**Kick-off memo: full-size walking robot**

We run walking and handling trials for customers in their offices, laboratories and plant rooms, and we build and repair our own equipment. These rooms are laid out for people, so the trial teams need a full-size bipedal humanoid robot with two five-fingered hands. Plan for 20 a year.

What it must do:

- Stand 1,650 mm tall, within 20 mm, and walk through an 800 mm clear doorway with its arms hanging.
- Weigh no more than 55 kg with its battery, so that two people can lift it on to a trolley.
- Hold 2 kg in each hand, with the palm at least 450 mm from the shoulder.
- Walk at 1 m/s on level floors, stand on one leg, and rise from a crouch with the knees bent 90 degrees, all with both hands loaded.
- Work for an hour on a charge. The supply is 48 V, to suit our chargers.

What it must fit:

- Our navigation set: a lidar 109 mm across and 81 mm high, which needs a clear view over at least 180 degrees ahead, and a depth camera of 98 x 26 x 25 mm.
- Our site hoists, with a two-leg web sling 50 mm wide. The robot may be started and shut down while it hangs there.

It works indoors, in dry rooms at 5 to 35 °C. A button on the robot and a radio stop must each cut power to every motor. Crews change batteries and replace failed joints on site with hand tools.

The aim is 70,000 euros a robot in parts and labour.

Our shop has milling, turning, sheet metal, welding and printing. Regular suppliers do castings, forgings, mouldings, gears, heat treatment, circuit boards and coating.

**Design reasoning**

**What the legs and arms must carry**

I size the joints for a 62 kg robot with 4 kg in its hands, since my first sum of the links comes out above the 55 kg aim.

- Crouch: with the shin leaning 40°, the knee is 340 × sin 40° = 219 mm ahead of the ankle. Each leg carries about 284 N above the knee, so the knee needs 62 N m.
- One leg: 34 kg acts 85 mm from the standing hip and the other leg's 16 kg acts 170 mm from it. The hip's roll axis needs about 55 N m.
- Ankle: 650 N on the foot's outer edge, 97 mm out, asks 63 N m in roll.
- Walking: lifting the knee 45° and returning it within a 0.4 s swing peaks near 350°/s.

**Twenty-one drives on one plan**

The body has 25 axes. Ready-made joints at a few thousand euros each would take most of the budget, so 21 drives are built here from bought motors, reducers and bearings. They share one plan in four diameters: 95, 78, 68 and 58 mm. Wrists and neck use bought servos.

Hip pitch, knee and ankle pitch need speed and must yield at footfall. They get 25:1 planetary sets. The hip and knee motor gives 2.4 N m × 25, less losses: 55 N m rated, 150 peak, at 380°/s. A 100:1 strain wave drive of the same diameter reaches only 144°/s, too slow for the swing. It suits hip roll, where it holds 67 N m continuously. The other slower axes use smaller strain wave sets.

A crossed roller bearing in each drive carries the link, crank or pinion that it turns. A hollow shaft can take a cable, and two encoders read motor and output.

**Three hip axes through one point**

Yaw, roll and pitch meet 780 mm above the floor. Offset axes would be easier to package, but each offset adds a lever to the body's weight. The yaw drive stands in the pelvis with a yoke under it. The roll drive sits behind the joint and a ball bearing in front, so the cross block between them is held at both ends. The price is room: the yoke comes close to the thigh plates when the thigh is raised.

**Knee and ankle motors in the thigh**

A drive on the knee axis would be simplest, but it must be swung at every step. At 155 mm below the hip instead of 350, its inertia about the hip falls to a fifth. The ankle pitch drive, 262 mm from the hip instead of 690, falls to a seventh.

Cranks and levers of equal throw, joined by rods, pass the torque on one to one. The knee crank has a 55 mm throw and swings 62.5° either side of square to its rod. The lever is therefore never under 25 mm, and the rod sees at most 150 / 0.0254 = 5.9 kN. On a 15 mm pin in a 7 mm rod that is 56 MPa, which a dry composite bush bears in a 24 mm eye.

The ankle rods run by way of a rocker shaft through the knee, so this drive sets the foot's angle to the thigh. Knee and ankle angles together run from -40° to 85°, since the 50 mm crank would come into line with its rod at 118°. The least lever is 18 mm, at -40°.

The feet measure 150 × 240 mm and stand 22 mm outward of the ankles. That leaves 64 mm between them; centred feet would leave 20. The ankle roll drive gives 70 N m at its peak.

**Slim arms that hold 2 kg**

Upper arm and forearm are 209 and 218 mm long. With the arm level, 2 kg in the hand and the arm's own weight ask about 18 N m of the shoulder, which is rated at 40. The elbow needs about 7.6 N m.

A drive on the elbow's axis would stand some 75 mm out across the arm. I lay it along the forearm and turn the corner with 16:24 bevel gears, so the fork is 41 mm wide at the elbow's axis. Current is limited to spare the teeth, which leaves 9.3 N m rated.

Each hand has six worm-gear servos, four for the fingers and two for the thumb. A link curls each fingertip with its finger, which saves four more servos.

**A head built round the lidar**

On top of the head the lidar would see all round, but its 81 mm would come on top of the height. It stands between jaw and brow instead, with the depth camera above it. The back of the head, which carries the helmet, starts 28 mm behind the lidar's centre and leaves about 219° open.

**Frame and skin at twenty a year**

Most loaded frame parts are milled from 7075 aluminium, for strength at low mass. The arm spars and lighter fittings are 6061. Knee and elbow shafts, link pins and knee levers are 42CrMo4, with the running surfaces of knee shaft and link pins hardened and ground. Castings would need patterns and heavier walls for 20 to 80 pieces a year.

Injection moulds cannot be paid back at this number either. Chest, back and the two pelvis bands are vacuum formed in ABS. Chest and back share one tool and the bands another, so their sides need draft and no undercuts. The smaller shells are printed, some in halves that are bonded.

**Power, stop and cables**

A 48 V, 13.5 Ah pack stands on the torso's base. It feeds a 100 A fuse, two contactors in series and a power board with a fused outlet for each limb. The stop button and the radio receiver can each open the circuit of the contactor coils. The wrist, finger and neck servos hang on the same rail and stop too. Computers and sensors hang on a separate 12 V converter and stay alive, all but the lidar: it and the fans have motors too, so a relay on the power board, its coil parallel to a contactor's, must cut their 16 W. The model doesn't show it yet, and the lidar's lead still comes from the vision computer; it needs an outlet of its own behind the relay. Without the fans the computers throttle down.

Holding brakes in every joint would add mass. Since the robot may start and stop on the hoist, I left them out, which is wrong for the legs. Two lifting loops on the torso take the sling.

Arm cables run from drive to drive through the hollow shafts. Each leg has a trunk with two fused branch blocks, so no driver board carries another joint's current. A loop behind the pelvis gives the trunk slack for waist and hip yaw.

**Putting it together, and taking it apart on site**

Each drive is built and run in on the bench. The pelvis comes first, then the legs, torso frame, arms and head. Battery and torso shells go in last.

For a battery change the chest panel and chest shell come off, two screws are undone, the leads are unplugged, and the pack slides out forward. The back shell's leads hang in loops and are unplugged while it stands off. Drives are held by screws and have plugged leads, so a failed drive is changed whole.

**Check against the brief**

- Height: met, 1,645 mm.
- Doorway: met, 652 mm over the shoulder caps.
- Mass: missed. The links add up to about 62 kg, and the drives are about half of that. A trolley lift needs a third person or the hoist. At least 7 kg, plus the weight of the leg brakes, must come out of drives and frame; where has to be worked out.
- 2 kg a hand: to be tested. With the upper arm level and the forearm out sideways, arm twist needs about 7.6 of its 7.8 N m. Four fingers hold only about 18 N at their tips at rated torque, so the load must lie deeper in the hand. 2 kg weigh 19.6 N and could drop from the tips; at the middle joints, 30 mm from the knuckles, the servos' 0.3 N m each hold 4 × 0.3 / 0.03 = 40 N. Arm twist has only 0.2 N m to spare, which must be confirmed with the forearm and hand as weighed.
- Palm reach: met, 497 mm.
- One leg: hip roll holds it at rated torque; balance is to be tested.
- Crouch: the torque for rising is met, with 62 N m against the knee's peak of 150, and balance is to be tested. The knee's 62 N m exceeds its 55 rated, so it cannot stay down for long.
- 1 m/s: to be tested; the knee has under a tenth of speed in hand.
- One hour: to be tested. The pack holds 48 × 13.5 = 648 Wh, which must also keep the ten leg brakes open.
- 48 V, sling and navigation set: met. The lidar's view is about 219°. The 50 mm web fits the loops' openings, 74 mm wide at the top, 61 mm of it flat between the rounded corners, and 21 mm high; 62 kg on one loop alone would bend its 16 × 12 mm bar with about 30 MPa, where 7075 yields near 500.
- Stops: the power cut is met for all drives and servos, whose rail the contactors open. It is missed for the fans and the lidar until both hang on the relay. A safe stop away from the hoist is missed: without brakes the joints then give way, which means a fall. The drives of hip roll, hip pitch, knee and ankle need spring-applied brakes, which keep a standing robot up. Both ankle drives must be laid out anew to take them, since the pitch drive ends 9 mm from the robot's middle and the roll drive under 2 mm from the ankle rod. A stop in mid-step can still topple it, as its weight runs on past the toes at 1 m/s. The stop must therefore first make it set its feet down, and a safety timer must cut the power after one second, enough for two 0.4 s swings, whatever the controller does; its circuit has to be worked out. Until tests clear that, it walks only on a slack hoist sling.
- Indoor use: fans cool the torso; joint temperatures at 35 °C are to be tested.
- Site repair: met for the battery. Joint changes with hand tools are to be tested, since the leg rods and the elbow have pressed pins.
- Cost: not costed; parts and labour must be priced against the 70,000 euros before release. Own drives on one plan, shared forming tools and printed shells serve it.

Other weak spots stay open. With the thigh level, hip roll shrinks to under 8° each way. The head nods only 15° while it is turned. Whether the trials can do with these ranges has yet to be asked of the trial teams. The controller must keep the legs clear of each other, by joint limits that have to be worked out. The ankle linkage at peak torque near its -40° end is still to be tested.

The model that follows has neither the leg brakes, the stop's timer, the relay nor the lighter drives and frame yet. Its release waits for the brakes, the timer and the relay, and for a mass count that includes them and comes to no more than 55 kg, and for the costing.

design.py (build123d, millimetres) builds the pieces and their assembly, and ends with product, the parts list, where each made piece names the folder of its shop programs. Part 1 of 6:

FILE: design.py
"""Full-size electric biped: 25 body axes and two five-fingered hands.

x is the robot's left, the front is -y, z is up. Limbs are drawn for the left side,
hanging straight, each link about its own joint; the right side is their mirror image.
"""

import math
from bisect import bisect
from collections import defaultdict, namedtuple
from functools import cache
from itertools import accumulate

from build123d import *


# ---------------------------------------------------------------- skeleton
LEG_X = 85
HIP_Z = 780
THIGH = 350
SHIN = 340
ANKLE_Z = HIP_Z - THIGH - SHIN
PELVIS_BOTTOM = 872
PELVIS_TOP = 980
SHOULDER_X = 277
SHOULDER_Z = 1244
UPPER_ARM = 209
FOREARM = 218
NECK_Z = 1424
ARM_SPREAD = 25
ARM_TWIST = 90
ELBOW_BEND = 90

# ---------------------------------------------------------------- skin
# A skin is stretches of rows (height, half width, front, back) with a crease between stretches,
# the fullness of its front and back (2 is an ellipse), the y of its widest line, and the draft there. Depths
Skin = namedtuple("Skin", "stretches full mid draft", defaults=[0])
WALL = 2.5
SEAM = 0.4
CHEST = Skin((((1041, 137, -100, 20), (1100, 159, -109, 29), (1161, 180, -118, 38), (1188, 183, -122, 42)),
              ((1188, 183, -122, 42), (1283, 183, -122, 42)),
              ((1283, 183, -122, 42), (1310, 182, -116, 36), (1345, 178, -105, 25), (1380, 172, -91, 11))), (3.2, 3.2), -40)
BAND = Skin((((878, 158, -70, 70), (888, 161, -73, 73), (926, 163, -75, 75), (964, 161, -73, 73), (974, 158, -70, 70)),), (4.1, 4.1), 0, 2.5)  # draft
SKULL = Skin((((1426, 46, -47, 48), (1442, 51, -60, 55), (1479, 67, -90, 70), (1517, 78, -104, 80), (1556, 80, -108, 82),
               (1580, 76, -104, 76), (1598, 67, -94, 64), (1611, 53, -79, 47), (1619, 41, -63, 31)),), (2.2, 2.2), -8)
CHIN = Skin((((1421, 21, -72, -36), (1430, 30, -82, -26), (1448, 41, -93, -15), (1470, 52, -103, -5)),), (2.6, 2), -54)
UPPER_ARM_SKIN = Skin((((-173, 30.5, -30.5, 30.5), (-167, 33, -33, 33), (-150, 36, -36, 36), (-110, 41, -42, 42), (-70, 44, -47, 46),
                        (-45, 44, -49, 47), (-24, 43, -49, 47)),), (2.3, 2.3), 0)
FOREARM_SKIN = Skin((((-215, 18, -18, 18), (-198, 19, -20, 19), (-170, 22, -23, 22), (-140, 27, -29, 27), (-115, 32, -34, 31),
                      (-90, 35, -37, 34), (-60, 36, -37, 35), (-38, 35, -35, 35), (-31, 33, -33, 33)),), (2.1, 2.5), 0)
THIGH_SKIN = Skin((((-366, 52, -58, 60), (-330, 54, -76, 66), (-280, 57, -93, 73), (-240, 58, -100, 77), (-195, 59, -104, 80)),
                   ((-195, 59, -104, 80), (-120, 58, -96, 80), (-65, 57, -88, 76), (-30, 53, -83, 72))), (2.9, 5.5), 0)
SHIN_SKIN = Skin((((-290, 36, -42, 36), (-272, 38, -42.5, 43), (-210, 42, -44, 63), (-140, 47, -46, 68), (-85, 48, -47, 68),
                   (-52, 47, -47, 66), (-36, 45, -45, 62)),), (2.7, 2.4), 0)
COLLAR = Skin((((1381, 172, -91, 91), (1388, 150, -82, 82), (1396, 100, -66, 66), (1402, 48, -44, 44)),), (4, 4), 0)
PALM = Skin((((-96, 39, -14, 14), (-80, 40, -16, 15), (-55, 38, -17, 15), (-38, 29, -16, 15), (-26, 17, -15, 15)),), (4.5, 4.5), 0)
# The shoulder cap lies along the shoulder's pitch axis: (x, half depth, bottom, top).
CAP_SKIN = Skin((((-89, 71, -92, 100), (-62, 72, -87, 98), (-38, 71, -62, 94), (-7, 66, -30, 88), (28, 50, 6, 77), (49, 24, 36, 66)),), (2.6, 2.6), None)
CAP_ENDS = (-1, -4)  # open toward the chest, closed at the tip


def outline(z, half, front, back, full, mid, draft):
    """A closed section at height z: two half superellipses that meet on the widest line."""
    mid = (front + back) / 2 if mid is None else mid
    edges, lean = [], math.tan(math.radians(draft))
    for reach, power in zip((front - mid, back - mid), full):
        turns = [k * math.pi / 400 for k in range(401)]
        fine = [Vector(half * math.copysign(abs(math.cos(t)) ** (2 / power), math.cos(t)), mid + reach * round(math.sin(t), 9) ** (2 / power), z) for t in turns]
        fine = [Vector(p.X * (1 - lean * abs(p.Y - mid) / half), p.Y, z) for p in fine] if draft else fine
        run = [0, *accumulate((b - a).length for a, b in zip(fine, fine[1:]))]
        spots = [(bisect(run, s := run[-1] * k / 14) - 1, s) for k in range(1, 14)]
        points = [fine[0], *(fine[i] + (fine[i + 1] - fine[i]) * ((s - run[i]) / (run[i + 1] - run[i])) for i, s in spots), fine[-1]]
        ways = [Vector(0 - lean, math.copysign(1, way * reach), 0) * (run[-1] / 14) for way in (1, -1)]
        edges.append(Edge.make_spline(points, ways, parameters=list(range(15)), scale=False))
    return Wire(edges)


def even(rows):
    """Rows at even steps, on curves that pass through the given ones and never overshoot them."""
    steps = [math.dist(a, b) for a, b in zip(rows, rows[1:])]
    rates = [[(v - u) / h for u, v in zip(a, b)] for a, b, h in zip(rows, rows[1:], steps)]
    slopes = [rates[0], *([2 * p * q / (p + q) if p * q > 0 else 0 for p, q in zip(a, b)] for a, b in zip(rates, rates[1:])), rates[-1]]
    out, count = [rows[0]], 2 * len(rows) - 1
    for i in range(1, count - 1):
        s, k = i * sum(steps) / (count - 1), 0
        while s > steps[k]:
            s, k = s - steps[k], k + 1
        t, h = s / steps[k], steps[k]
        out.append([(1 + 2 * t) * (1 - t) ** 2 * a + t * (1 - t) ** 2 * h * p + t * t * (3 - 2 * t) * b + t * t * (t - 1) * h * q
                    for a, b, p, q in zip(rows[k], rows[k + 1], slopes[k], slopes[k + 1])])
    return [*out, rows[-1]]


@cache
def skin_body(skin, wall=0.0, ends=(-1, 1)):
    """The solid inside a skin; with wall, the room inside its shell, whose two ends are shifted by ends."""
    rows = sorted({row for stretch in skin.stretches for row in stretch})
    moved = {}
    for k, row in enumerate(rows):
        a, b = rows[max(k - 1, 0)], rows[min(k + 1, len(rows) - 1)]
        slopes = [(b[i] - a[i]) / (b[0] - a[0]) for i in (1, 2, 3)]
        shift = {0: ends[0], len(rows) - 1: ends[1]}.get(k, 0) if wall else 0
        moved[row] = (row[0] + shift, *(v + shift * s + way * wall * math.hypot(1, s) for v, s, way in zip(row[1:], slopes, (-1, 1, -1))))
    wires = [[outline(*row, skin.full, skin.mid, skin.draft) for row in even([moved[row] for row in stretch])] for stretch in skin.stretches]
    sides = [face for stretch in wires for face in Solid.make_loft(stretch).faces() if face.geom_type != GeomType.PLANE]
    return Solid(Shell([Face(wires[0][0]), *sides, Face(wires[-1][-1])])).fix()


# ---------------------------------------------------------------- features
PITCH = {2: 0.4, 2.5: 0.45, 3: 0.5, 4: 0.7, 5: 0.8, 6: 1.0, 8: 1.25}
CORE = {2: 1.6, 2.5: 2.05, 3: 2.5, 4: 3.3, 5: 4.2, 6: 5.0, 8: 6.8}
CLEAR = {2: 2.4, 2.5: 2.9, 3: 3.4, 4: 4.5, 5: 5.5, 6: 6.6, 8: 9}
HEAD = {2: 3.8, 2.5: 4.5, 3: 5.5, 4: 7, 5: 8.5, 6: 10, 8: 13}
KEY = {2: 1.5, 2.5: 2, 3: 2.5, 4: 3, 5: 4, 6: 5, 8: 6}
INSERT = {3: 4, 4: 6}
LEAD_IN = 0.4
PLAY = 0.04  # taken off a pilot
POCKET_PLAY = 0.16  # round a drive in a milled pocket; its countersunk screws centre it
TIGHT = 0.02  # taken off the hole of a pressed pin
SEAT = 0.015  # taken off a ball bearing's seat, N7
UP = (Align.CENTER, Align.CENTER, Align.MIN)
DOWN = (Align.CENTER, Align.CENTER, Align.MAX)
CUT = Mode.SUBTRACT
X, Y, Z = Vector(1, 0, 0), Vector(0, 1, 0), Vector(0, 0, 1)


def facing(way, x=0.0, y=0.0, z=0.0):
    """A place whose z looks the given way, and whose y looks up, or back if its z is upright."""
    return Plane((x, y, z), x_dir=(Y if abs(way.Z) > 0.9 else Z).cross(way), z_dir=way).location


def circle_of(count, pcd, at=Location(), z=0.0):
    """The places of a bolt circle, half a step off its x axis, or off its y axis if their count is odd."""
    return [at * Rot(0, 0, (k + 0.5) * 360 / count + 90 * (count % 2)) * Pos(pcd / 2, 0, z) for k in range(count)]


def polar(radius, angle):
    return radius * math.cos(math.radians(angle)), radius * math.sin(math.radians(angle))


def block(xs, ys, zs, mode=Mode.ADD):
    with Locations((xs[0], ys[0], zs[0])):
        Box(xs[1] - xs[0], ys[1] - ys[0], zs[1] - zs[0], align=Align.MIN, mode=mode)


def boss(places, d, height):
    with Locations(places):
        Cylinder(d / 2, height, align=UP)


def bore(places, d, depth, lead=0.0):
    """Holes that go in against the z of their places, with a lead-in."""
    with Locations(places):
        Cylinder(d / 2, depth, align=DOWN, mode=CUT)
        if lead:
            Cone(d / 2, d / 2 + lead, lead, align=DOWN, mode=CUT)


def tapped(places, m, depth, blind=True):
    bore(places, m, depth)
    if blind:
        bore(places, CORE[m], depth + 2 * PITCH[m])


def reamed(places, d, depth):
    """A blind dowel hole, with the drilled hole that runs ahead of the reamer."""
    bore(places, d, depth)
    bore(places, round(d) - 0.2, depth + 0.6)


def counterbored(places, m, sunk, depth):
    bore(places, CLEAR[m], depth)
    bore(places, HEAD[m] + 0.6, sunk)


def countersunk(places, m, depth):
    bore(places, CLEAR[m], depth, (2.24 * m - CLEAR[m]) / 2)  # ISO 10642


def turned(points, broken=(), at=Location(), mode=Mode.ADD):
    """Revolves an outline of (diameter, z); the corners numbered in broken get a lead-in."""
    corners = [Vector(d / 2, z) for d, z in points]
    with BuildSketch(Plane.XZ) as half:
        Polygon(*corners, align=None)
        if broken:
            chamfer([v for v in half.vertices() if any((Vector(v) - corners[k]).length < 1e-6 for k in broken)], LEAD_IN)
    add(at * Solid.revolve(half.sketch.face(), 360, Axis.Z), mode=mode)


def shape(*corners):
    """A flat outline through corners (u, v) or (u, v, radius)."""
    with BuildSketch() as flat:
        area = sum(a[0] * b[1] - a[1] * b[0] for a, b in zip(corners, corners[1:] + corners[:1]))
        Polygon(*[c[:2] for c in (corners if area > 0 else corners[::-1])], align=None)
        for u, v, *radius in corners:
            if radius:
                fillet(flat.vertices().sort_by_distance((u, v, 0))[0], radius[0])
    return flat.sketch


def both_sides(*corners):
    """A flat outline that is symmetric about v, from its right half."""
    return shape(*corners, *[(-c[0], *c[1:]) for c in corners[::-1]])


def oblong(us, vs, radius):
    return shape((us[0], vs[0], radius), (us[1], vs[0], radius), (us[1], vs[1], radius), (us[0], vs[1], radius))


def strap(*eyes):
    """A flat outline round a chain of circles (u, v, radius), joined by their tangents."""
    with BuildSketch() as flat:
        for (u0, v0, r0), (u1, v1, r1) in zip(eyes, eyes[1:]):
            way = math.degrees(math.atan2(v1 - v0, u1 - u0))
            off = math.degrees(math.acos((r0 - r1) / math.hypot(u1 - u0, v1 - v0)))
            a, b, c = (Vector(u0, v0) + Vector(polar(r0, way + t)) for t in (off, 180, -off))
            d, e, f = (Vector(u1, v1) + Vector(polar(r1, way + t)) for t in (-off, 0, off))
            with BuildLine():
                ThreePointArc(a, b, c)
                Line(c, d)
                ThreePointArc(d, e, f)
                Line(f, a)
            make_face()
    return flat.sketch


def blended(flat, radius):
    """The outline with its inner corners rounded, as a cutter leaves them."""
    face = flat.face()
    inner = [v for v in face.vertices() if sum(face.is_inside(Vector(v) + Vector(polar(0.2, 3 * k + 1))) for k in range(120)) > 61]
    return Sketch([face.fillet_2d(radius, inner) if inner else face])


def disc(u, v, radius):
    with BuildSketch() as flat:
        with Locations((u, v)):
            Circle(radius)
    return flat.sketch


def insert_holes(places, m, glued=False):
    """Inserts are pressed hot into ABS, and glued into resin."""
    bore(places, m + 1 + 0.2 * glued, INSERT[m] + 2)


def along_x(flat, xs, mode=Mode.ADD):
    """Extrudes an outline of (y, z)."""
    extrude(Plane.YZ.offset(xs[0]) * flat, xs[1] - xs[0], dir=X, mode=mode)


def along_y(flat, ys, mode=Mode.ADD):
    """Extrudes an outline of (x, z)."""
    extrude(Plane.XZ.offset(-ys[0]) * flat, ys[1] - ys[0], dir=Y, mode=mode)


def along_z(flat, zs, mode=Mode.ADD):
    extrude(Plane.XY.offset(zs[0]) * flat, zs[1] - zs[0], dir=Z, mode=mode)


Unit = namedtuple("Unit", "width height depth lug m", defaults=[3])  # a boxed unit on two screw lugs
BRANCH = Unit(40, 26, 20, 26, 4)
IMU = Unit(36, 28, 14, 24, 4)
RECEIVER = Unit(36, 28, 14, 24, 4)
COMPUTER = Unit(100, 104, 44, 56)
CONVERTER = Unit(100, 60, 25, 56)
CONTACTOR = Unit(40, 40, 50, 26)
FUSE = Unit(60, 22, 20, 36)
BRAKE = Unit(80, 40, 24, 46)
LUG = 3


def lug_places(unit, at, z=0.0):
    return [at * Pos(x, 0, z) for x in (-unit.lug, unit.lug)]


def other_hand(part):
    with BuildPart() as twin:
        add(part.mirror(Plane.YZ))
    return twin.part


# ---------------------------------------------------------------- standard parts
def make_ring(bore_d, outer_d, height):
    with BuildPart() as ring:
        Cylinder(outer_d / 2, height, align=UP)
        Hole(bore_d / 2)
    return ring.part


def socket_screw(head, m, length, key):
    with BuildPart() as screw:
        turned([(0, -length), (m, -length), *head, (0, head[-1][1])])
        with BuildSketch(Plane.XY.offset(head[-1][1])):
            RegularPolygon(key / 2, 6, major_radius=False)
        extrude(amount=-0.55 * key, mode=CUT)
    return screw.part


def make_cap_screw(m, length):
    return socket_screw([(m, 0), (HEAD[m], 0), (HEAD[m], m)], m, length, KEY[m])


def make_flat_screw(m, length):
    return socket_screw([(m, -0.62 * m), (2.24 * m, 0)], m, length, 0.8 * KEY[m])


def make_button_screw(m, length):
    return socket_screw([(m, 0), (1.9 * m, 0), (1.7 * m, 0.25 * m), (0.9 * m, 0.55 * m)], m, length, 0.8 * KEY[m])


def make_set_screw(m, length):
    return socket_screw([(m, 0)], m, length, m / 2)


def make_insert(m):
    with BuildPart() as insert:
        Cylinder((m + 1) / 2, INSERT[m], align=DOWN)
        Hole(m / 2)
    return insert.part


def make_dowel(d, length, lead=None):
    with BuildPart() as pin:
        Cylinder(d / 2, length, align=UP)
        chamfer(pin.edges().filter_by(GeomType.CIRCLE), lead or d / 10)
    return pin.part


def make_grommet(hole, panel):
    with BuildPart() as grommet:
        turned([(hole - 4, -1.5), (hole + 3, -1.5), (hole + 3, 0), (hole, 0), (hole, panel), (hole + 3, panel), (hole + 3, panel + 1.5), (hole - 4, panel + 1.5)], broken=(0, 1, 6, 7))
    return grommet.part


BALL_BEARINGS = {6700: (10, 15, 4), 6704: (20, 27, 4), 6705: (25, 32, 4), 6800: (10, 19, 5), 6804: (20, 32, 7)}


def bearing_seat(at, number, through, sunk=0.0):
    """A ball bearing's seat, with a shoulder that touches only the outer ring."""
    _, outer_d, width = BALL_BEARINGS[number]
    bore(at, outer_d - SEAT, width + sunk, LEAD_IN)
    bore(at, outer_d - 2.6, through)


def ball_row(number, play=0.0, mode=Mode.ADD):
    """The room that a bearing's balls run in."""
    d, outer_d, width = BALL_BEARINGS[number]
    with Locations((0, 0, width / 2)):
        Torus((d + outer_d) / 4, (outer_d - d) / 7 + play, mode=mode)


def make_inner_ring(number):
    d, outer_d, width = BALL_BEARINGS[number]
    with BuildPart() as ring:
        add(make_ring(d, d + 0.32 * (outer_d - d), width))
        ball_row(number, 0.03, CUT)
    return ring.part


def make_outer_ring(number):
    """With its balls and seals."""
    d, outer_d, width = BALL_BEARINGS[number]
    seal, race = d + 0.32 * (outer_d - d) + 0.06, outer_d - 0.32 * (outer_d - d)
    with BuildPart() as ring:
        turned([(seal, 0.3), (race, 0.3), (race, 0), (outer_d, 0), (outer_d, width), (race, width), (race, width - 0.3), (seal, width - 0.3)])
        ball_row(number)
    return ring.part


# ---------------------------------------------------------------- drives
# A drive's z runs from its mounting face to its cap; the output hub stands out toward -z.
Bolts = namedtuple("Bolts", "m count pcd")
Roller = namedtuple("Roller", "d od width pitch")
Reducer = namedtuple("Reducer", "od width reach pd boss bore rim hub pin")
Motor = namedtuple("Motor", "od stack length gap_d bore rim")
Size = namedtuple("Size", "od plate hub pilot dowel room output mount cap roller reducer")
LARGE = Size(95, 6, 70, 40, 4, 84, Bolts(6, 8, 60), Bolts(4, 6, 88), Bolts(2.5, 4, 90.5), Roller(50, 80, 13, 64.3),
             Reducer(85, 10, 21.8, 63.5, 40, 20, Bolts(4, 6, 75), Bolts(4, 9, 30), (5, 14)))
MEDIUM = Size(78, 6, 57, 30, 3, 66, Bolts(5, 8, 48), Bolts(3, 6, 71.5), Bolts(2, 4, 74.5), Roller(40, 65, 10, 52),
              Reducer(70, 7.5, 21.3, 50.8, 32, 16, Bolts(3, 6, 62), Bolts(3, 12, 24), (4, 12)))
COMPACT = Size(68, 6, 45, 24, 3, 46, Bolts(4, 8, 37), Bolts(3, 6, 61.5), Bolts(2, 8, 64.5), Roller(30, 55, 10, 41.5),
               Reducer(60, 6.5, 20, 43.2, 28, 14, Bolts(3, 8, 52), Bolts(3, 9, 21), (4, 12)))
SMALL = Size(58, 5, 36, 20, 3, 46, Bolts(3, 6, 29), Bolts(3, 6, 49.5), Bolts(2, 4, 54.5), Roller(25, 41, 8, 32.7),
             Reducer(50, 6, 18.5, 35.6, 25, 13, Bolts(2.5, 6, 44), Bolts(3, 9, 18.5), (3, 12)))
MOTOR_85_23 = Motor(85, 23, 34, 63, 51, 2.2)
MOTOR_85_13 = Motor(85, 13, 24, 63, 51, 2.2)
MOTOR_70_10 = Motor(70, 10, 20, 51, 40, 2)
MOTOR_60_10 = Motor(60, 10, 18, 43, 33, 1.8)
MOTOR_50_8 = Motor(50, 8, 16, 35, 26, 1.6)
HUB_GAP = 1  # between the link that carries a drive and the one that it turns
PILOT_HEIGHT = 2
NIP = 0.15  # each ring of a roller bearing stands so far proud of its seat, more than its width's tolerance
JOURNAL = 0.01  # added to the journal of a roller bearing, k5
CLAMP_DISC = 2
CLAMP_STEP = 2  # the disc reaches so far into the bearing
SPLINE_PILOT = 3  # depth of the circular spline in the motor housing
RIM_GAP = 0.25  # between the two housings, so that their screws clamp only the spline
RIM_PIN = 12
RIM_PIN_DEPTH = 6.5  # in the gear housing
MOTOR_WALL = 6
UNDER_HEAD = 2  # what the wall keeps under the heads of the spline's screws
STATOR_NOTCH = 1.2
SHIELD = 3.5
SHIELD_PILOT = 1  # into the motor housing on one side, into the cap on the other
BOND = 0.06
TUBE, TUBE_BORE = 10, 9
TUBE_GROUND = TUBE - PLAY
TUBE_GAP = 0.8
# The front bearing, between a shoulder and a retaining ring, locates the rotor; the rear one slides in the shield against a wave washer; the third carries the cable tube in the rotor shaft.
FRONT_BEARING, REAR_BEARING, TUBE_BEARING = 6705, 6704, 6700
FRONT_RACE = 2  # from the reducer's back
REAR_RACE = -6  # from the shield's back
TUBE_RACE = -6.3
RACE_STEP = 2  # on the diameter, of a shoulder that touches one ring only
SLIDING_SEAT = 0.02  # G7
RETAINING_RING = (28.6, 33, 0.64)  # as it lies in its groove
RING_GROOVE = 0.7
RING_COLLAR = (36, 1.5)  # it carries the groove, behind the motor housing's wall
RING_COLLAR_GAP = 0.5  # to the rotor shaft's flange
WAVE_WASHER = (23, 26.7, 0.3)
WAVE_ROOM = 1
SHAFT_SEAL = (14, 3)
INPUT_FACE = FRONT_RACE - 0.1  # the sun's or wave generator's flange lies on the shaft, just clear of the bearing
INPUT_FLANGE = (27, 4)
INPUT_SPIGOT = 2
INPUT_SCREW = 10
BOARD_HOLE = 11.5
BOARD_THICK = 1.6
BOARD_POST = 3
BOARD_TOP = BOARD_POST + BOARD_THICK
BOARD_SCREWS = [(18.5, 0), (-18.5, 0)]
PILLAR = 16  # under a servo board
SOCKET = (19, 5)
SOCKET_Y = 18
PORT_X = 4.6
PORT_HALF, LEG_PORT_HALF = 3.6, 8.2
PORT_HOLES = [(-1.9, -0.9, 1.5), (1.9, -0.9, 1.5), (-1.6, 1.2, 0.6), (0, 1.2, 0.6), (1.6, 1.2, 0.6)]  # 48 V, 0 V, 12 V, CAN high, CAN low
BRIDGE_POSTS = [(23, -20), (-23, -20)]  # they hold a leg driver down at both ends of its gap pad
Driver = namedtuple("Driver", "d screws phases socket")  # a board's diameter, its screws, and its holes (x, y, diameter)
DRIVER = Driver(44, BOARD_SCREWS, [(x, -19, 1.7) for x in (-2.8, 0, 2.8)], [(side * PORT_X + x, SOCKET_Y + y, d) for side in (-1, 1) for x, y, d in PORT_HOLES])
LEG_DRIVER = Driver(68, BOARD_SCREWS + BRIDGE_POSTS, [(x, -30, 2.2) for x in (-3.4, 0, 3.4)],
                    [(x, SOCKET_Y, d) for x, d in ((-6, 2.2), (6, 2.2), (-2, 0.8), (0, 0.8), (2, 0.8))])
PHASE_LEAD_WAY = 6.5
GAP_PAD = ((-20, 20), (-25.5, -16))
FET_HEIGHT = 1
PAD_SQUEEZE = 0.25
PLUG_HEAD = 4.5
LEG_SOCKET_TOP = 12.5
LEAD_Z = 8  # so far a lead runs straight out of the hollow shaft
# Each encoder is a disc with two tracks of 1.28 mm poles, read from 0.4 away. Its field has died out long before the other disc's sensor, 2.9 away.
ENCODER_D = 30
ENCODER_DISC = 1.3
ENCODER_HEIGHT = 2.5
ENCODER_LIP = 0.6
SENSOR_HEIGHT = 0.9
SENSOR_GAP = 0.4
SENSOR_RADIUS = 11.24
MOTOR_ENCODER_Z = BOARD_POST - SENSOR_HEIGHT - SENSOR_GAP
OUTPUT_ENCODER_Z = BOARD_TOP + SENSOR_HEIGHT + SENSOR_GAP
SPOOL_CAP = 20.7
SPOOL_NECK = 49
SPOOL_FOOT = 75
DRUM_CAP = 18.7
DRUM_RIM = 15
DRUM_INLET = facing(-Y, 0, -LARGE.od / 2, 8.5)
DOME_CAP = 13.5
CAP_ROOF = 1.5
CAP_HOLE = 10
CAP_FLANGE = 2
PLANET_RING = 62
PLANET_SUN = PLANET_RING / 4  # five to one in each stage
PLANET_ORBIT = (PLANET_RING + PLANET_SUN) / 4
PLANET_PIN = 7


def nose(size):
    return size.plate + HUB_GAP


def cup_z(size):
    return size.roller.width + CLAMP_DISC


def spline_z(size):
    return cup_z(size) + size.reducer.reach


def wall_z(size):
    return spline_z(size) + size.reducer.width


def stack_z(size, motor):
    return wall_z(size) + MOTOR_WALL + 1 + (motor.length - motor.stack) / 2


def ring_z(size):
    """The back of the front bearing, where its retaining ring lies."""
    return wall_z(size) + FRONT_RACE + BALL_BEARINGS[FRONT_BEARING][2]


def end_z(size, motor):
    return wall_z(size) + MOTOR_WALL + motor.length + 2 + SHIELD


def rim_z(size, motor):
    return end_z(size, motor) - SHIELD + SHIELD_PILOT


def driver_of(size):
    return LEG_DRIVER if size == LARGE else DRIVER


def bolt_places(bolts, at=Location(), z=0.0):
    return circle_of(bolts.count, bolts.pcd, at, z)


def from_front(at, z):
    """The place at z on a drive's axis, looking the way of its output."""
    return at * Pos(0, 0, z) * Rot(0, 180, 0)


def dowel_place(size, at):
    return at * Pos(0, size.output.pcd / 2)


def housing_dowels(size, at):
    """The smallest drive needs none: its screws hold twice its torque."""
    return [at * Pos(side * size.mount.pcd / 2, 0) for side in (-1, 1) if size != SMALL]


def hub_places(size, at=Location(), z=0.0):
    """Where the reducer's output is fixed to the hub: its screws, and a hardened pin at every third place."""
    spots = bolt_places(size.reducer.hub, at, z)
    return [spot for k, spot in enumerate(spots) if k % 3 != 1], spots[1::3]


def rim_pin(size):
    return math.ceil(size.reducer.rim.m)


def rim_pin_places(size, at=Location(), z=0.0):
    """Two hardened pins take the reducer's reaction into the gear housing, with 90 MPa on their holes at the peak."""
    return [at * Pos(side * size.reducer.rim.pcd / 2, 0, z) for side in (-1, 1)]


def input_bolts(size):
    """They hold the sun or wave generator on the rotor shaft; six grip with 16 N m, against a sun's 6.5."""
    return Bolts(2.5, 6 if size == LARGE else 4, 20.5)


def shield_dowel(size, at=Location()):
    return at * Pos(0, size.cap.pcd / 2)


def stator_lock(motor, at=Location()):
    """The floor of the notch in the laminations, on which a set screw bears."""
    return at * facing(-Y, 0, STATOR_NOTCH - motor.od / 2, motor.stack / 2)


def output_places(size, at):
    """The output's screws, which leave the y axis to the dowel."""
    return bolt_places(size.output, at * Rot(0, 0, 90))


def drive_seat(size, at, lead=LEAD_IN):
    """In the link that carries a drive and clamps its bearing's outer ring: the hub's opening, and the housing's screws and dowels."""
    face = from_front(at, -size.plate)
    bore(face, size.hub + 2, size.plate, lead)
    countersunk(bolt_places(size.mount, face), size.mount.m, size.plate)
    for spot in housing_dowels(size, face):
        bore(spot, size.dowel + TIGHT, size.plate)


def output_seat(size, at, grip, thick=None, way=None, flush=False):
    """In the link that a drive turns: pilot, dowel and screws, counterbored if the link is thicker than grip. way: the bore behind a blind pilot."""
    face, thick = at * Pos(0, 0, -nose(size)), thick or grip
    bore(face, size.pilot, thick if way is None else PILOT_HEIGHT + 0.5, LEAD_IN)
    if way:
        bore(face, way, thick)
    bore(dowel_place(size, face), size.dowel + TIGHT, thick)
    screws = output_places(size, from_front(face, -thick))
    if flush:
        countersunk(screws, size.output.m, thick)
    elif thick > grip:
        counterbored(screws, size.output.m, thick - grip, thick)
    else:
        bore(screws, CLEAR[size.output.m], grip)


def make_gear_housing(size):
    roller, gear, seat, top = size.roller, size.reducer, spline_z(size), wall_z(size) - SPLINE_PILOT
    room, waist, band = round(1.07 * gear.pd), gear.rim.pcd + 2 * gear.rim.m + 1, roller.width + 3
    neck, race, face = seat - 2 * gear.rim.m - 4.5, roller.od - SEAT, from_front(Location(), NIP)
    with BuildPart() as housing:
        turned([(race, NIP), (size.od, NIP), (size.od, band), (room + 4, band), (room + 4, neck), (waist, neck), (waist, seat - 2.5), (size.od, seat - 2.5),
                (size.od, top - RIM_GAP), (gear.od + 2.6, top - RIM_GAP), (gear.od + 2.6, top - 0.8), (gear.od, top - 0.8), (gear.od, seat), (room, seat),
                (room, roller.width), (race, roller.width)], broken=(0, 1))
        tapped(bolt_places(size.mount, face), size.mount.m, 2 * size.mount.m + 2)
        tapped(bolt_places(gear.rim, z=seat), gear.rim.m, 2 * gear.rim.m + 2)
        reamed(rim_pin_places(size, z=seat), rim_pin(size) - TIGHT, RIM_PIN_DEPTH)
        for spot in housing_dowels(size, face):
            reamed(spot, size.dowel - TIGHT, 4)
    return housing.part


def make_motor_housing(size, motor):
    """The stator slides in on heat paste and comes out again, which bares the reducer's screws."""
    gear, wall, stack, rim = size.reducer, wall_z(size), stack_z(size, motor), rim_z(size, motor)
    seat, room, ledge = BALL_BEARINGS[FRONT_BEARING][1] - SEAT, motor.od - 2, rim - SHIELD_PILOT - 0.3
    (collar, tall), groove, ring = RING_COLLAR, RETAINING_RING[1], ring_z(size)
    with BuildPart() as housing:
        turned([(gear.od, wall - SPLINE_PILOT), (size.od, wall - SPLINE_PILOT), (size.od, rim), (motor.od + 0.5, rim), (motor.od + 0.5, ledge),
                (motor.od + PLAY, ledge - 0.4), (motor.od + PLAY, stack), (room, stack), (room, wall + MOTOR_WALL), (collar, wall + MOTOR_WALL),
                (collar, ring + tall), (seat, ring + tall), (seat, ring + RING_GROOVE), (groove, ring + RING_GROOVE), (groove, ring), (seat, ring),
                (seat, wall + FRONT_RACE), (seat - RACE_STEP, wall + FRONT_RACE), (seat - RACE_STEP, wall), (gear.od, wall)], broken=(3, 11))
        if size == LARGE:
            along_z(disc(0, 0, size.od) - disc(0, 0, size.od / 2 - 2), (stack, rim - 11), CUT)
        counterbored(bolt_places(gear.rim, z=stack), gear.rim.m, stack - wall - UNDER_HEAD, stack - wall)
        tapped(bolt_places(size.cap, z=rim), size.cap.m, 3 * size.cap.m + 1)
        reamed([shield_dowel(size, Pos(0, 0, rim) * Rot(0, 0, 90 * k)) for k in range(4)], 2 + TIGHT, 4.6)  # the board may look four ways
        tapped(facing(-Y, 0, -size.od / 2, stack + motor.stack / 2), 4, 6, blind=False)
        if size in (LARGE, MEDIUM):
            along_z(disc(0, 0, gear.rim.pcd / 2 - 5) - disc(0, 0, 19), (wall + 2.5, wall + MOTOR_WALL), CUT)
    return housing.part


def make_output_hub(size):
    roller, gear, face, top = size.roller, size.reducer, -nose(size), cup_z(size) + 2
    shoulder, back, journal = round(roller.pitch) - 2, roller.width - CLAMP_STEP, roller.d + JOURNAL
    screws, pins = hub_places(size, z=back)
    with BuildPart() as hub:
        turned([(size.pilot - 6, face - PILOT_HEIGHT), (size.pilot - PLAY, face - PILOT_HEIGHT), (size.pilot - PLAY, face), (size.hub, face),
                (size.hub, -0.5), (shoulder, -0.5), (shoulder, 0), (journal, 0), (journal, back), (gear.bore - PLAY, back),
                (gear.bore - PLAY, top), (TUBE, top), (TUBE, 0), (TUBE_BORE, 0), (TUBE_BORE, -2),
                (size.pilot - 6, -2)], broken=(0, 1, 3, 8, 10, 11, 14))
        tapped(output_places(size, from_front(Location(), face)), size.output.m, -face, blind=False)
        reamed(dowel_place(size, from_front(Location(), face)), size.dowel - TIGHT, 4)
        tapped(screws, gear.hub.m, 2 * gear.hub.m)
        reamed(pins, gear.pin[0] - TIGHT, back - pin_z(size))
    return hub.part


def hub_holes(size, z, depth):
    screws, pins = hub_places(size, z=z)
    bore(screws, CLEAR[size.reducer.hub.m], depth)
    bore(pins, size.reducer.pin[0] + TIGHT, depth)


def make_clamp_disc(size):
    """Its rim clamps the roller bearing's inner ring; its step stays clear of the hub."""
    d, inside, low = size.roller.d, size.reducer.bore, NIP - CLAMP_STEP
    with BuildPart() as clamp:
        turned([(inside, low), (d - 0.2, low), (d - 0.2, 0), (d + 5, 0), (d + 5, CLAMP_DISC), (inside, CLAMP_DISC)], broken=(0, 1))
        hub_holes(size, CLAMP_DISC, CLAMP_DISC + CLAMP_STEP)
    return clamp.part


def tube_length(size, motor):
    return end_z(size, motor) + OUTPUT_ENCODER_Z + ENCODER_HEIGHT


def make_cable_tube(size, motor):
    """Turns with the hub, and brings the output's angle back to the board. It is ground for the shaft seal and its bearing, and its length sets the encoder's gap."""
    return make_ring(TUBE_BORE, TUBE_GROUND, tube_length(size, motor))


def make_rotor_shaft(size, motor):
    """Its front bore takes the shaft seal and the gear's spigot, its rear bore the tube's bearing and the encoder's spigot."""
    (front, _, width), (rear, _, _), (_, race, _) = (BALL_BEARINGS[number] for number in (FRONT_BEARING, REAR_BEARING, TUBE_BEARING))
    wall, end, low, bolts = wall_z(size), end_z(size, motor), stack_z(size, motor) - 2, input_bolts(size)
    face, shoulder, high, top = wall + INPUT_FACE, wall + FRONT_RACE + width, low + motor.stack + 3, end + MOTOR_ENCODER_Z - ENCODER_DISC
    inside, seat, seal, floor = TUBE + TUBE_GAP, motor.bore - BOND, SHAFT_SEAL[0], face + INPUT_SPIGOT + SHAFT_SEAL[1] + 0.5
    flange = max(low - 1.5, shoulder + RING_COLLAR[1] + RING_COLLAR_GAP)
    with BuildPart() as shaft:
        turned([(seal, face), (front, face), (front, shoulder), (front + RACE_STEP, shoulder), (front + RACE_STEP, flange), (motor.bore + 3, flange),
                (motor.bore + 3, low), (seat, low), (seat, high), (rear + RACE_STEP, high), (rear + RACE_STEP, end + REAR_RACE), (rear, end + REAR_RACE), (rear, top),
                (race - SEAT, top), (race - SEAT, end + TUBE_RACE), (race - RACE_STEP, end + TUBE_RACE), (race - RACE_STEP, floor + 1), (inside, floor + 1),
                (inside, floor), (seal, floor)], broken=(0, 1, 8, 12, 13))
        tapped(bolt_places(bolts, from_front(Location(), face)), bolts.m, INPUT_SCREW - INPUT_FLANGE[1] + 1)
        if motor.bore >= 40:
            along_z(disc(0, 0, motor.bore / 2 - 1.5) - disc(0, 0, 11.5), (low + 6.5, high), CUT)
        if size == LARGE:
            bore(circle_of(6, 38, Rot(0, 0, 30), low + 6.5), 9, 8)
    return shaft.part


def make_shaft_seal():
    """Keeps the reducer's grease out of the gap between rotor shaft and cable tube; its lip looks toward the gears."""
    d, width = SHAFT_SEAL
    with BuildPart() as seal:
        turned([(d, 0), (d, width), (TUBE + 1, width), (TUBE_GROUND, 0.8), (TUBE_GROUND, 0.4), (TUBE + 1, 0.4), (TUBE + 2, width - 1), (d - 1.4, width - 1), (d - 1.4, 0)])
    return seal.part


def make_wave_washer():
    """Three waves, 1.75 high when free; it presses the rear bearing's outer ring with 20 N."""
    inside, outside, thick = WAVE_WASHER
    rims = [Edge.make_spline([(*polar(d / 2, turn), WAVE_ROOM * math.sin(math.radians(1.5 * turn)) ** 2) for turn in range(0, 360, 15)], periodic=True) for d in (inside, outside)]
    with BuildPart() as washer:
        add(Solid.extrude(Face.make_surface_from_curves(*rims), Z * thick))
    return washer.part


def make_retaining_ring():
    """One turn of flat wire, without lugs. It takes the thrust that a back-driven reducer puts on the rotor, toward the encoder's sensor."""
    _, outside, thick = RETAINING_RING
    with BuildPart() as ring:
        add(make_ring(*RETAINING_RING))
        block((-1, 1), (0, outside), (0, thick), CUT)
    return ring.part


def make_end_shield(size):
    """Its back lies at z = 0. The cap's screws go through its flange; a dowel keeps the sensors' zero."""
    d, (_, race, width), driver = size.reducer.od + 0.5 - PLAY, BALL_BEARINGS[REAR_BEARING], driver_of(size)
    seat, floor, low, high, pilot = race + SLIDING_SEAT, REAR_RACE + width + WAVE_ROOM, SHIELD_PILOT - SHIELD, -SHIELD_PILOT, size.room - PLAY
    with BuildPart() as shield:
        turned([(seat, REAR_RACE), (race + 4, REAR_RACE), (race + 4, -SHIELD), (d, -SHIELD), (d, low), (size.od, low), (size.od, high), (pilot, high), (pilot, 0),
                (WAVE_WASHER[0], 0), (WAVE_WASHER[0], floor), (seat, floor)], broken=(0,))
        boss([Pos(*at) for at in driver.screws], 5, BOARD_POST)
        tapped([Pos(*at, BOARD_POST) for at in driver.screws], 2, BOARD_POST + SHIELD, blind=False)
        bore(Pos(*driver.phases[1][:2]), PHASE_LEAD_WAY, SHIELD)
        bore(bolt_places(size.cap), size.cap.m + 0.2, SHIELD)
        bore(shield_dowel(size), 2 + TIGHT, SHIELD)
    return shield.part


def cap_screw_holes(size, z=CAP_FLANGE):
    bore(bolt_places(size.cap, z=z), size.cap.m + 0.2, z + SHIELD_PILOT)


def make_drum_cap():
    """Closed but for the lead's inlet in its side; its roof keeps the plug in."""
    room, roof = LARGE.room, DRUM_CAP - CAP_ROOF
    with BuildPart() as cap:
        turned([(room, -SHIELD_PILOT), (LARGE.od, -SHIELD_PILOT), (LARGE.od, DRUM_RIM), (room + 1, DRUM_RIM), (room + 1, DRUM_CAP - 1), (room - 1, DRUM_CAP),
                (0, DRUM_CAP), (0, roof), (room - 3, roof), (room - 3, DRUM_RIM - 0.5), (room, DRUM_RIM - 2)], broken=(0, 1))
        cap_screw_holes(LARGE, DRUM_RIM)
        bore(DRUM_INLET, 8, 7)
    return cap.part


def make_spool_cap():
    """Closed all round; its roof keeps the plug in."""
    room, roof = LARGE.room, SPOOL_CAP - 2.5
    with BuildPart() as cap:
        turned([(room, -SHIELD_PILOT), (LARGE.od, -SHIELD_PILOT), (LARGE.od, CAP_FLANGE), (SPOOL_FOOT, CAP_FLANGE), (SPOOL_FOOT, 7.5), (SPOOL_NECK, 10), (SPOOL_NECK, roof),
                (SPOOL_NECK + 4, roof), (SPOOL_NECK + 4, SPOOL_CAP), (0, SPOOL_CAP), (0, roof), (SPOOL_NECK - 3, roof), (SPOOL_NECK - 3, 8.7), (SPOOL_FOOT - 3, 6.2),
                (SPOOL_FOOT - 3, 0.2), (room, 0.2)], broken=(0, 8))
        cap_screw_holes(LARGE)
    return cap.part


def socket_outline(gap=0.0):
    x, y = (side / 2 + gap for side in SOCKET)
    return oblong((-x, x), (-y, y), 2 + gap)


def make_dome_cap(size):
    """The socket fills its window, and a grommet the hole over the hollow shaft."""
    room, foot = size.room, size.room + 4
    crown = max(foot - 14, DRIVER.d + 4)
    with BuildPart() as cap:
        turned([(room, -SHIELD_PILOT), (size.od, -SHIELD_PILOT), (size.od, CAP_FLANGE), (foot, CAP_FLANGE), (foot, DOME_CAP - (foot - crown) / 2), (crown, DOME_CAP),
                (0, DOME_CAP), (0, DOME_CAP - CAP_ROOF), (crown - 3, DOME_CAP - CAP_ROOF), (room, DOME_CAP - 1 - (foot - crown) / 2)], broken=(0,))
        cap_screw_holes(size)
        bore(Pos(0, 0, DOME_CAP), CAP_HOLE, CAP_ROOF)
        along_z(Pos(0, SOCKET_Y) * socket_outline(0.2), (DOME_CAP - CAP_ROOF, DOME_CAP), CUT)
    return cap.part


def make_cap_grommet(lead):
    """Holds a lead in the middle of the turning tube, clear of its rim; without one it is blind."""
    with BuildPart() as grommet:
        turned([(lead, -1), (CAP_HOLE + 2, -1), (CAP_HOLE + 2, 0), (CAP_HOLE, 0), (CAP_HOLE, CAP_ROOF), (CAP_HOLE + 3, CAP_ROOF), (CAP_HOLE + 3, CAP_ROOF + 0.8),
                (2 * lead, CAP_ROOF + 0.8)])
    return grommet.part


def make_mouth_bush():
    with BuildPart() as bush:
        turned([(7.5, -3), (TUBE_BORE + PLAY, -3), (TUBE_BORE + PLAY, 0), (13, 0), (13, 1.5), (7.5, 1.5)], broken=(1,))
        fillet(bush.edges().group_by(Axis.Z)[-1].sort_by(SortBy.RADIUS)[0], 2)
    return bush.part


def make_motor_encoder_ring():
    """Its tracks lie at z = 0. Its back lies on the rotor shaft's end, and its spigot shuts the tube's bearing in."""
    spigot, top = BALL_BEARINGS[TUBE_BEARING][1] + TIGHT, ENCODER_DISC + ENCODER_HEIGHT
    with BuildPart() as ring:
        turned([(TUBE + 2, 0), (ENCODER_D, 0), (ENCODER_D, ENCODER_DISC), (spigot, ENCODER_DISC), (spigot, top), (TUBE + 2, top)], broken=(4,))
    return ring.part


def make_output_encoder_ring():
    """Its tracks lie at z = 0; the lip of its hub stops on the tube's end."""
    seat, hub, top = TUBE_GROUND - TIGHT, TUBE + 3, ENCODER_HEIGHT + ENCODER_LIP
    with BuildPart() as ring:
        turned([(seat, 0), (ENCODER_D, 0), (ENCODER_D, ENCODER_DISC), (hub, ENCODER_DISC), (hub, top), (TUBE_BORE, top), (TUBE_BORE, ENCODER_HEIGHT),
                (seat, ENCODER_HEIGHT)], broken=(0, 5))
    return ring.part


def round_board(d, screws, holes):
    with BuildPart() as board:
        Cylinder(d / 2, BOARD_THICK, align=UP)
        with Locations(*screws):
            Hole(1.1)
        along_z(Sketch() + [disc(x, y, hole / 2) for x, y, hole in holes], (0, BOARD_THICK), CUT)
    return board.part


def make_driver_board(driver):
    return round_board(driver.d, driver.screws, [(0, 0, BOARD_HOLE), *driver.phases, *driver.socket])


def make_gap_pad():
    """Leads the heat of a leg driver's bridge into the end shield. Only the transistors touch it."""
    with BuildPart() as pad:
        block(*GAP_PAD, (0, BOARD_POST - FET_HEIGHT + PAD_SQUEEZE))
    return pad.part


SERVO_INLET = (0, -16)
SERVO_INLET_HOLES = [(SERVO_INLET[0] + x, SERVO_INLET[1] + y, d) for x, y, d in PORT_HOLES]
SERVO_OUTLETS = [(-5.5, 13), (5.5, 13)]


def make_servo_board():
    """Feeds bus servos from the drive rail, and passes the CAN bus's commands on to their single data wire."""
    return round_board(DRIVER.d, BOARD_SCREWS, SERVO_INLET_HOLES)


def make_board_pillar():
    with BuildPart() as pillar:
        with BuildSketch():
            RegularPolygon(2, 6, major_radius=False)
        extrude(amount=PILLAR)
        Cylinder(1, 5, align=DOWN)
        bore(Pos(0, 0, PILLAR), 2, 6)
    return pillar.part


def port_outline(half):
    """Two corners are cut off, so that a plug goes in one way only."""
    return both_sides((half, -1.8), (half, 0.8), (half - 1, 1.8))


def make_socket(top, half, ports):
    """Its mouth lies at z = 0; each port has a window for the plug's latch."""
    with BuildPart() as socket:
        along_z(socket_outline(), (BOARD_TOP - top, 0))
        for x in ports:
            along_z(Pos(x, 0) * port_outline(half), (-6, 0), CUT)
            block((x - 1.7, x + 1.7), (-3, 0), (-5.2, -3), CUT)
    return socket.part


def make_plug(half):
    """The narrow one is 8 across, and passes the hollow shafts with its lead on."""
    with BuildPart() as plug:
        along_z(port_outline(half), (-6, 0))
        along_z(oblong((-half - 0.4, half + 0.4), (-2.2, 2.2), 1.5), (0, PLUG_HEAD))
        along_x(shape((-1.8, -5), (-2.15, -3.4), (-2.15, -3), (-1.8, -3)), (-1.5, 1.5))
    return plug.part


def make_roller_outer(size):
    d, od, width, pitch = size.roller
    with BuildPart() as ring:
        turned([(pitch + 0.5, 0), (od, 0), (od, width), (pitch + 0.5, width), (pitch + 0.5, 0.75 * width),
                (pitch + 0.06 + width / 2, width / 2), (pitch + 0.5, 0.25 * width)], broken=(1, 2))
    return ring.part


def make_roller_inner(size):
    d, od, width, pitch = size.roller
    with BuildPart() as ring:
        turned([(d, 0), (pitch, 0), (pitch, 0.25 * width), (pitch + width / 2, width / 2), (pitch, 0.75 * width), (pitch, width), (d, width)], broken=(0, 6))
    return ring.part


def rim_holes(size):
    gear = size.reducer
    bore(bolt_places(gear.rim, z=gear.width), CLEAR[gear.rim.m], gear.width)
    bore(rim_pin_places(size, z=gear.width), rim_pin(size) + TIGHT, gear.width)


def make_circular_spline(size):
    gear = size.reducer
    with BuildPart() as ring:
        turned([(gear.pd + 0.1, 0), (gear.od, 0), (gear.od, gear.width), (gear.pd + 0.1, gear.width)], broken=(1, 2))
        rim_holes(size)
    return ring.part


def cup_floor(size):
    return size.reducer.hub.m


def pin_z(size):
    """Where the hub's pins stand; they end flush with the flexspline's floor."""
    return cup_z(size) + cup_floor(size) - size.reducer.pin[1]


def make_flexspline(size):
    gear, floor = size.reducer, cup_floor(size)
    d, top = gear.pd - 0.3, gear.reach + gear.width - 0.5
    with BuildPart() as cup:
        turned([(gear.bore, 0), (gear.boss, 0), (gear.boss, 0.5), (d - 3, 0.5), (d, 2), (d, top), (d - 1.4, top), (d - 1.4, 2.3),
                (d - 3.6, 1.2), (gear.boss, 1.2), (gear.boss, floor), (gear.bore, floor)])
        hub_holes(size, floor, floor)
    return cup.part


def input_flange(size):
    """The flange and spigot by which a sun or wave generator is screwed to the rotor shaft."""
    (d, thick), bolts, face, spigot = INPUT_FLANGE, input_bolts(size), size.reducer.width + INPUT_FACE, SHAFT_SEAL[0] - TIGHT
    turned([(TUBE + 1, face - thick), (d, face - thick), (d, face), (spigot, face), (spigot, face + INPUT_SPIGOT), (TUBE + 1, face + INPUT_SPIGOT)], broken=(4,))
    bore(bolt_places(bolts, z=face), CLEAR[bolts.m], thick)


def make_wave_generator(size):
    gear, bolts = size.reducer, input_bolts(size)
    d, race, top, heads = gear.pd - 1.8, 0.82 * gear.pd, gear.width - 0.6, gear.width + INPUT_FACE - INPUT_FLANGE[1]
    with BuildPart() as plug:
        turned([(TUBE + 1, 0), (d, 0), (d, top), (race + 3, top), (race + 3, top - 2), (race - 1, top - 2), (race - 1, top), (TUBE + 1, top)])
        input_flange(size)
        bore(bolt_places(bolts, z=heads), HEAD[bolts.m] + 0.6, heads)
    return plug.part


def make_ring_gear():
    """The two-stage planetary set takes the room and screws of the large strain wave set; its teeth are left off."""
    gear = LARGE.reducer
    with BuildPart() as ring:
        turned([(PLANET_RING + 0.1, 6 - gear.reach), (PLANET_RING + 5, 6 - gear.reach), (PLANET_RING + 5, 0), (gear.od, 0),
                (gear.od, gear.width), (PLANET_RING + 0.1, gear.width)], broken=(3, 4))
        rim_holes(LARGE)
    return ring.part


def planet_places(z, turn=90):
    return [Rot(0, 0, turn + 120 * k) * Pos(PLANET_ORBIT, 0, z) for k in range(3)]


def make_planet_carrier():
    gear = LARGE.reducer
    with BuildPart() as carrier:
        turned([(gear.bore, 0), (gear.boss, 0), (gear.boss, 0.5), (50, 0.5), (50, 6), (gear.bore, 6)])
        boss(planet_places(6), PLANET_PIN, 10)
        hub_holes(LARGE, 6, 6)
        bore(hub_places(LARGE, z=6)[0], HEAD[gear.hub.m] + 0.6, gear.hub.m)
    return carrier.part


def make_planet_stages():
    """Second planets, second sun, first carrier and first planets, as they come together."""
    planet = (PLANET_RING - PLANET_SUN) / 2
    with BuildPart() as stages:
        boss(planet_places(6.3), planet, 10)
        boss(Pos(0, 0, 6.3), PLANET_SUN + 1, 11)
        boss(Pos(0, 0, 16.6), 48, 2.4)
        boss(planet_places(19, 30), planet, 6.8)
        bore(planet_places(16.3), PLANET_PIN + PLAY, 10)
        bore(Pos(0, 0, 19), TUBE + 1, 13)
    return stages.part


def make_sun_gear():
    with BuildPart() as sun:
        along_z(disc(0, 0, (PLANET_SUN - 0.1) / 2) - disc(0, 0, (TUBE + 1) / 2), (-2.5, LARGE.reducer.width))
        input_flange(LARGE)
    return sun.part


def make_stator(motor):
    """The laminations with their potted end windings."""
    tall, outer, inner = (motor.length - motor.stack) / 2, motor.od - 2 * motor.rim, motor.gap_d + 2.6
    low, high = -tall, motor.stack + tall
    with BuildPart() as stator:
        turned([(motor.gap_d, 0), (inner, 0), (inner, low), (outer, low), (outer, 0), (motor.od, 0), (motor.od, motor.stack), (outer, motor.stack),
                (outer, high), (inner, high), (inner, motor.stack), (motor.gap_d, motor.stack)], broken=(2, 3, 8, 9))
        block((-2.05, 2.05), (-motor.od / 2, stator_lock(motor).position.Y), (0, motor.stack), CUT)
    return stator.part


def make_rotor(motor):
    return make_ring(motor.bore, motor.gap_d - 1.2, motor.stack + 4)


def make_o_ring(size):
    with BuildPart() as ring:
        Torus(size.reducer.od / 2 + 0.5, 0.5)
    return ring.part

# ---------------------------------------------------------------- hip, about the point where its three axes meet
YOKE_TOP = PELVIS_BOTTOM - HUB_GAP - HIP_Z
YOKE_BEAM = 11
YOKE_FRONT = -68
CROSS_HALF = 24
CROSS_BACK = 58
ROLL_PLATE = (CROSS_BACK + HUB_GAP, CROSS_BACK + HUB_GAP + 12)
YAW_AT = facing(Z, z=YOKE_TOP + nose(MEDIUM))
ROLL_AT = facing(Y, y=CROSS_BACK + nose(LARGE))
PITCH_AT = facing(X, x=LARGE.plate - CROSS_HALF)
ROLL_PLATE_SCREWS = [facing(Y, x, ROLL_PLATE[0], z) for x in (-13, 13) for z in (71, 85)]
YOKE_WING = 12
WING_SCREWS = [facing(Y, x, ROLL_PLATE[0], 71) for x in (-33, 33)]
CROSS_SCREWS = (0, 3, 4, 7)  # those of the roll hub that lie within the cross's width
CROSS_GRIP = 8
ROLL_PLATE_DOWELS = [facing(Y, x, ROLL_PLATE[0], 71) for x in (-24, 24)]
HIP_BRANCH_AT = facing(Y, 0, ROLL_PLATE[1], 62)
HIP_BEARING = 6804


def make_hip_yoke():
    under, front = YOKE_TOP - YOKE_BEAM, YOKE_FRONT
    with BuildPart() as yoke:
        along_x(shape((front, 0), (front, 36, 25), (-30, 81, 6), (-30, YOKE_TOP), (ROLL_PLATE[0], YOKE_TOP), (ROLL_PLATE[0], 64), (44, 64, 4), (32, under, 6),
                      (-16.5, under, 8), (front + 10, 32, 35), (front + 10, 0)), (-21, 21))
        along_y(blended(disc(0, 0, 25) + both_sides((21, 0), (21, 22)), 9), (front, front + 10))
        along_z(blended(disc(0, 0, 29) + both_sides((21, -30), (21, 30)), 6), (under, YOKE_TOP))
        block((-39, 39), (ROLL_PLATE[0] - YOKE_WING, ROLL_PLATE[0]), (64, 78))  # wings that take the roll torque
        tapped(WING_SCREWS, 5, YOKE_WING, blind=False)
        output_seat(MEDIUM, YAW_AT, 6, YOKE_BEAM, way=10)
        bore(output_places(MEDIUM, facing(-Z, z=under - 14)), HEAD[5] + 0.6, 15)
        bore(ROLL_PLATE_DOWELS, 5 - TIGHT, YOKE_WING)
        bearing_seat(facing(-Y, y=front), HIP_BEARING, 10, 2)
        tapped(ROLL_PLATE_SCREWS, 5, 11)
    return yoke.part


def make_hip_roll_plate():
    with BuildPart() as plate:
        along_y(blended(disc(0, 0, 52) + both_sides((50, 14), (42, 83, 6), (20, 83), (20, YOKE_TOP)), 6), ROLL_PLATE)
        bore(facing(Y, y=ROLL_PLATE[1]), LARGE.od + POCKET_PLAY, ROLL_PLATE[1] - ROLL_AT.position.Y, LEAD_IN)
        drive_seat(LARGE, ROLL_AT)
        counterbored([at * Pos(0, 0, 12) for at in ROLL_PLATE_SCREWS + WING_SCREWS], 5, 5, 12)
        bore([at * Pos(0, 0, 12) for at in ROLL_PLATE_DOWELS], 5 + TIGHT, 12)
        tapped(lug_places(BRANCH, HIP_BRANCH_AT), 4, 12, blind=False)
    return plate.part


@cache
def make_hip_cross():
    with BuildPart() as cross:
        along_x(blended(disc(0, 0, 52.5) + oblong((20, CROSS_BACK), (-37, 37), 3) + shape((-37, -36), (-53, -23, 9), (-53, 23, 9), (-37, 36)), 9), (-CROSS_HALF, CROSS_HALF))
        turned([(0, 50), (23.5, 50), (23.5, 59), (20, 59), (20, 66), (0, 66)], (4,), facing(-Y))
        bore(facing(X, CROSS_HALF), LARGE.od + POCKET_PLAY, 2 * CROSS_HALF - LARGE.plate, LEAD_IN)
        drive_seat(LARGE, PITCH_AT)
        back = facing(Y, y=CROSS_BACK)
        bore(back, LARGE.pilot, PILOT_HEIGHT + 0.5, LEAD_IN)
        reamed(dowel_place(LARGE, back), LARGE.dowel + TIGHT, 6)
        screws = output_places(LARGE, from_front(back, -2 * CROSS_BACK))
        counterbored([screws[k] for k in CROSS_SCREWS], 6, 2 * CROSS_BACK - CROSS_GRIP, 2 * CROSS_BACK)  # the key goes in through the front
        tapped(facing(-Y, y=-66), 5, 10)
    return cross.part


def make_hip_bearing_cap():
    with BuildPart() as cap:
        turned([(0, 0), (23.5, 0), (23.5, 0.5), (31, 0.5), (31, 4), (0, 4)], broken=(4,))
        countersunk(Pos(0, 0, 4), 5, 4)
    return cap.part


# ---------------------------------------------------------------- thigh, about the hip
INNER_PLATE = (-31, -25)
OUTER_PLATE = (27, 33)
KNEE_MOTOR = (0, -155)
ANKLE_MOTOR = (-30, -260)  # forward of the knee rod
RING = 53
BUSH_WALL = 1
BRIDGES = ((-9, -95), (36, -219))
BRIDGE = (36, 14)
BRIDGE_SCREWS = [(y + dy, z) for y, z in BRIDGES for dy in (-11, 11)]
SHELL_SCREW_X = 7
SHELL_BOSS = 11
SIDE_SCREW = (-34, -320)
THIGH_CABLE_WAY = (-53, -197)
BRANCH_AT = facing(-X, INNER_PLATE[0], -8, -76)
HIP_COVER_SCREWS = [(y, 0) for y in (-37, 37)]
# Three parallelograms; the angles are those of the straight leg, up from the rear
KNEE_THROW, KNEE_PHASE = 55, -62.5
ANKLE_THROW, ANKLE_PHASE = 50, -10
KNEE_MOTOR_AT = facing(X, INNER_PLATE[1], *KNEE_MOTOR) * Rot(0, 0, KNEE_PHASE - 90)
ANKLE_MOTOR_AT = facing(-X, OUTER_PLATE[0], *ANKLE_MOTOR) * Rot(0, 0, 90 - ANKLE_PHASE)
KNEE_PIN = polar(KNEE_THROW, KNEE_PHASE)
ANKLE_PIN = polar(ANKLE_THROW, ANKLE_PHASE)
KNEE_ROD = THIGH + KNEE_MOTOR[1]
UPPER_ROD = math.hypot(ANKLE_MOTOR[0], THIGH + ANKLE_MOTOR[1])
CRANK = 8
ROD = 7
LONG_ROD = 10
ROD_GAP = 0.3
PIN_D = 15
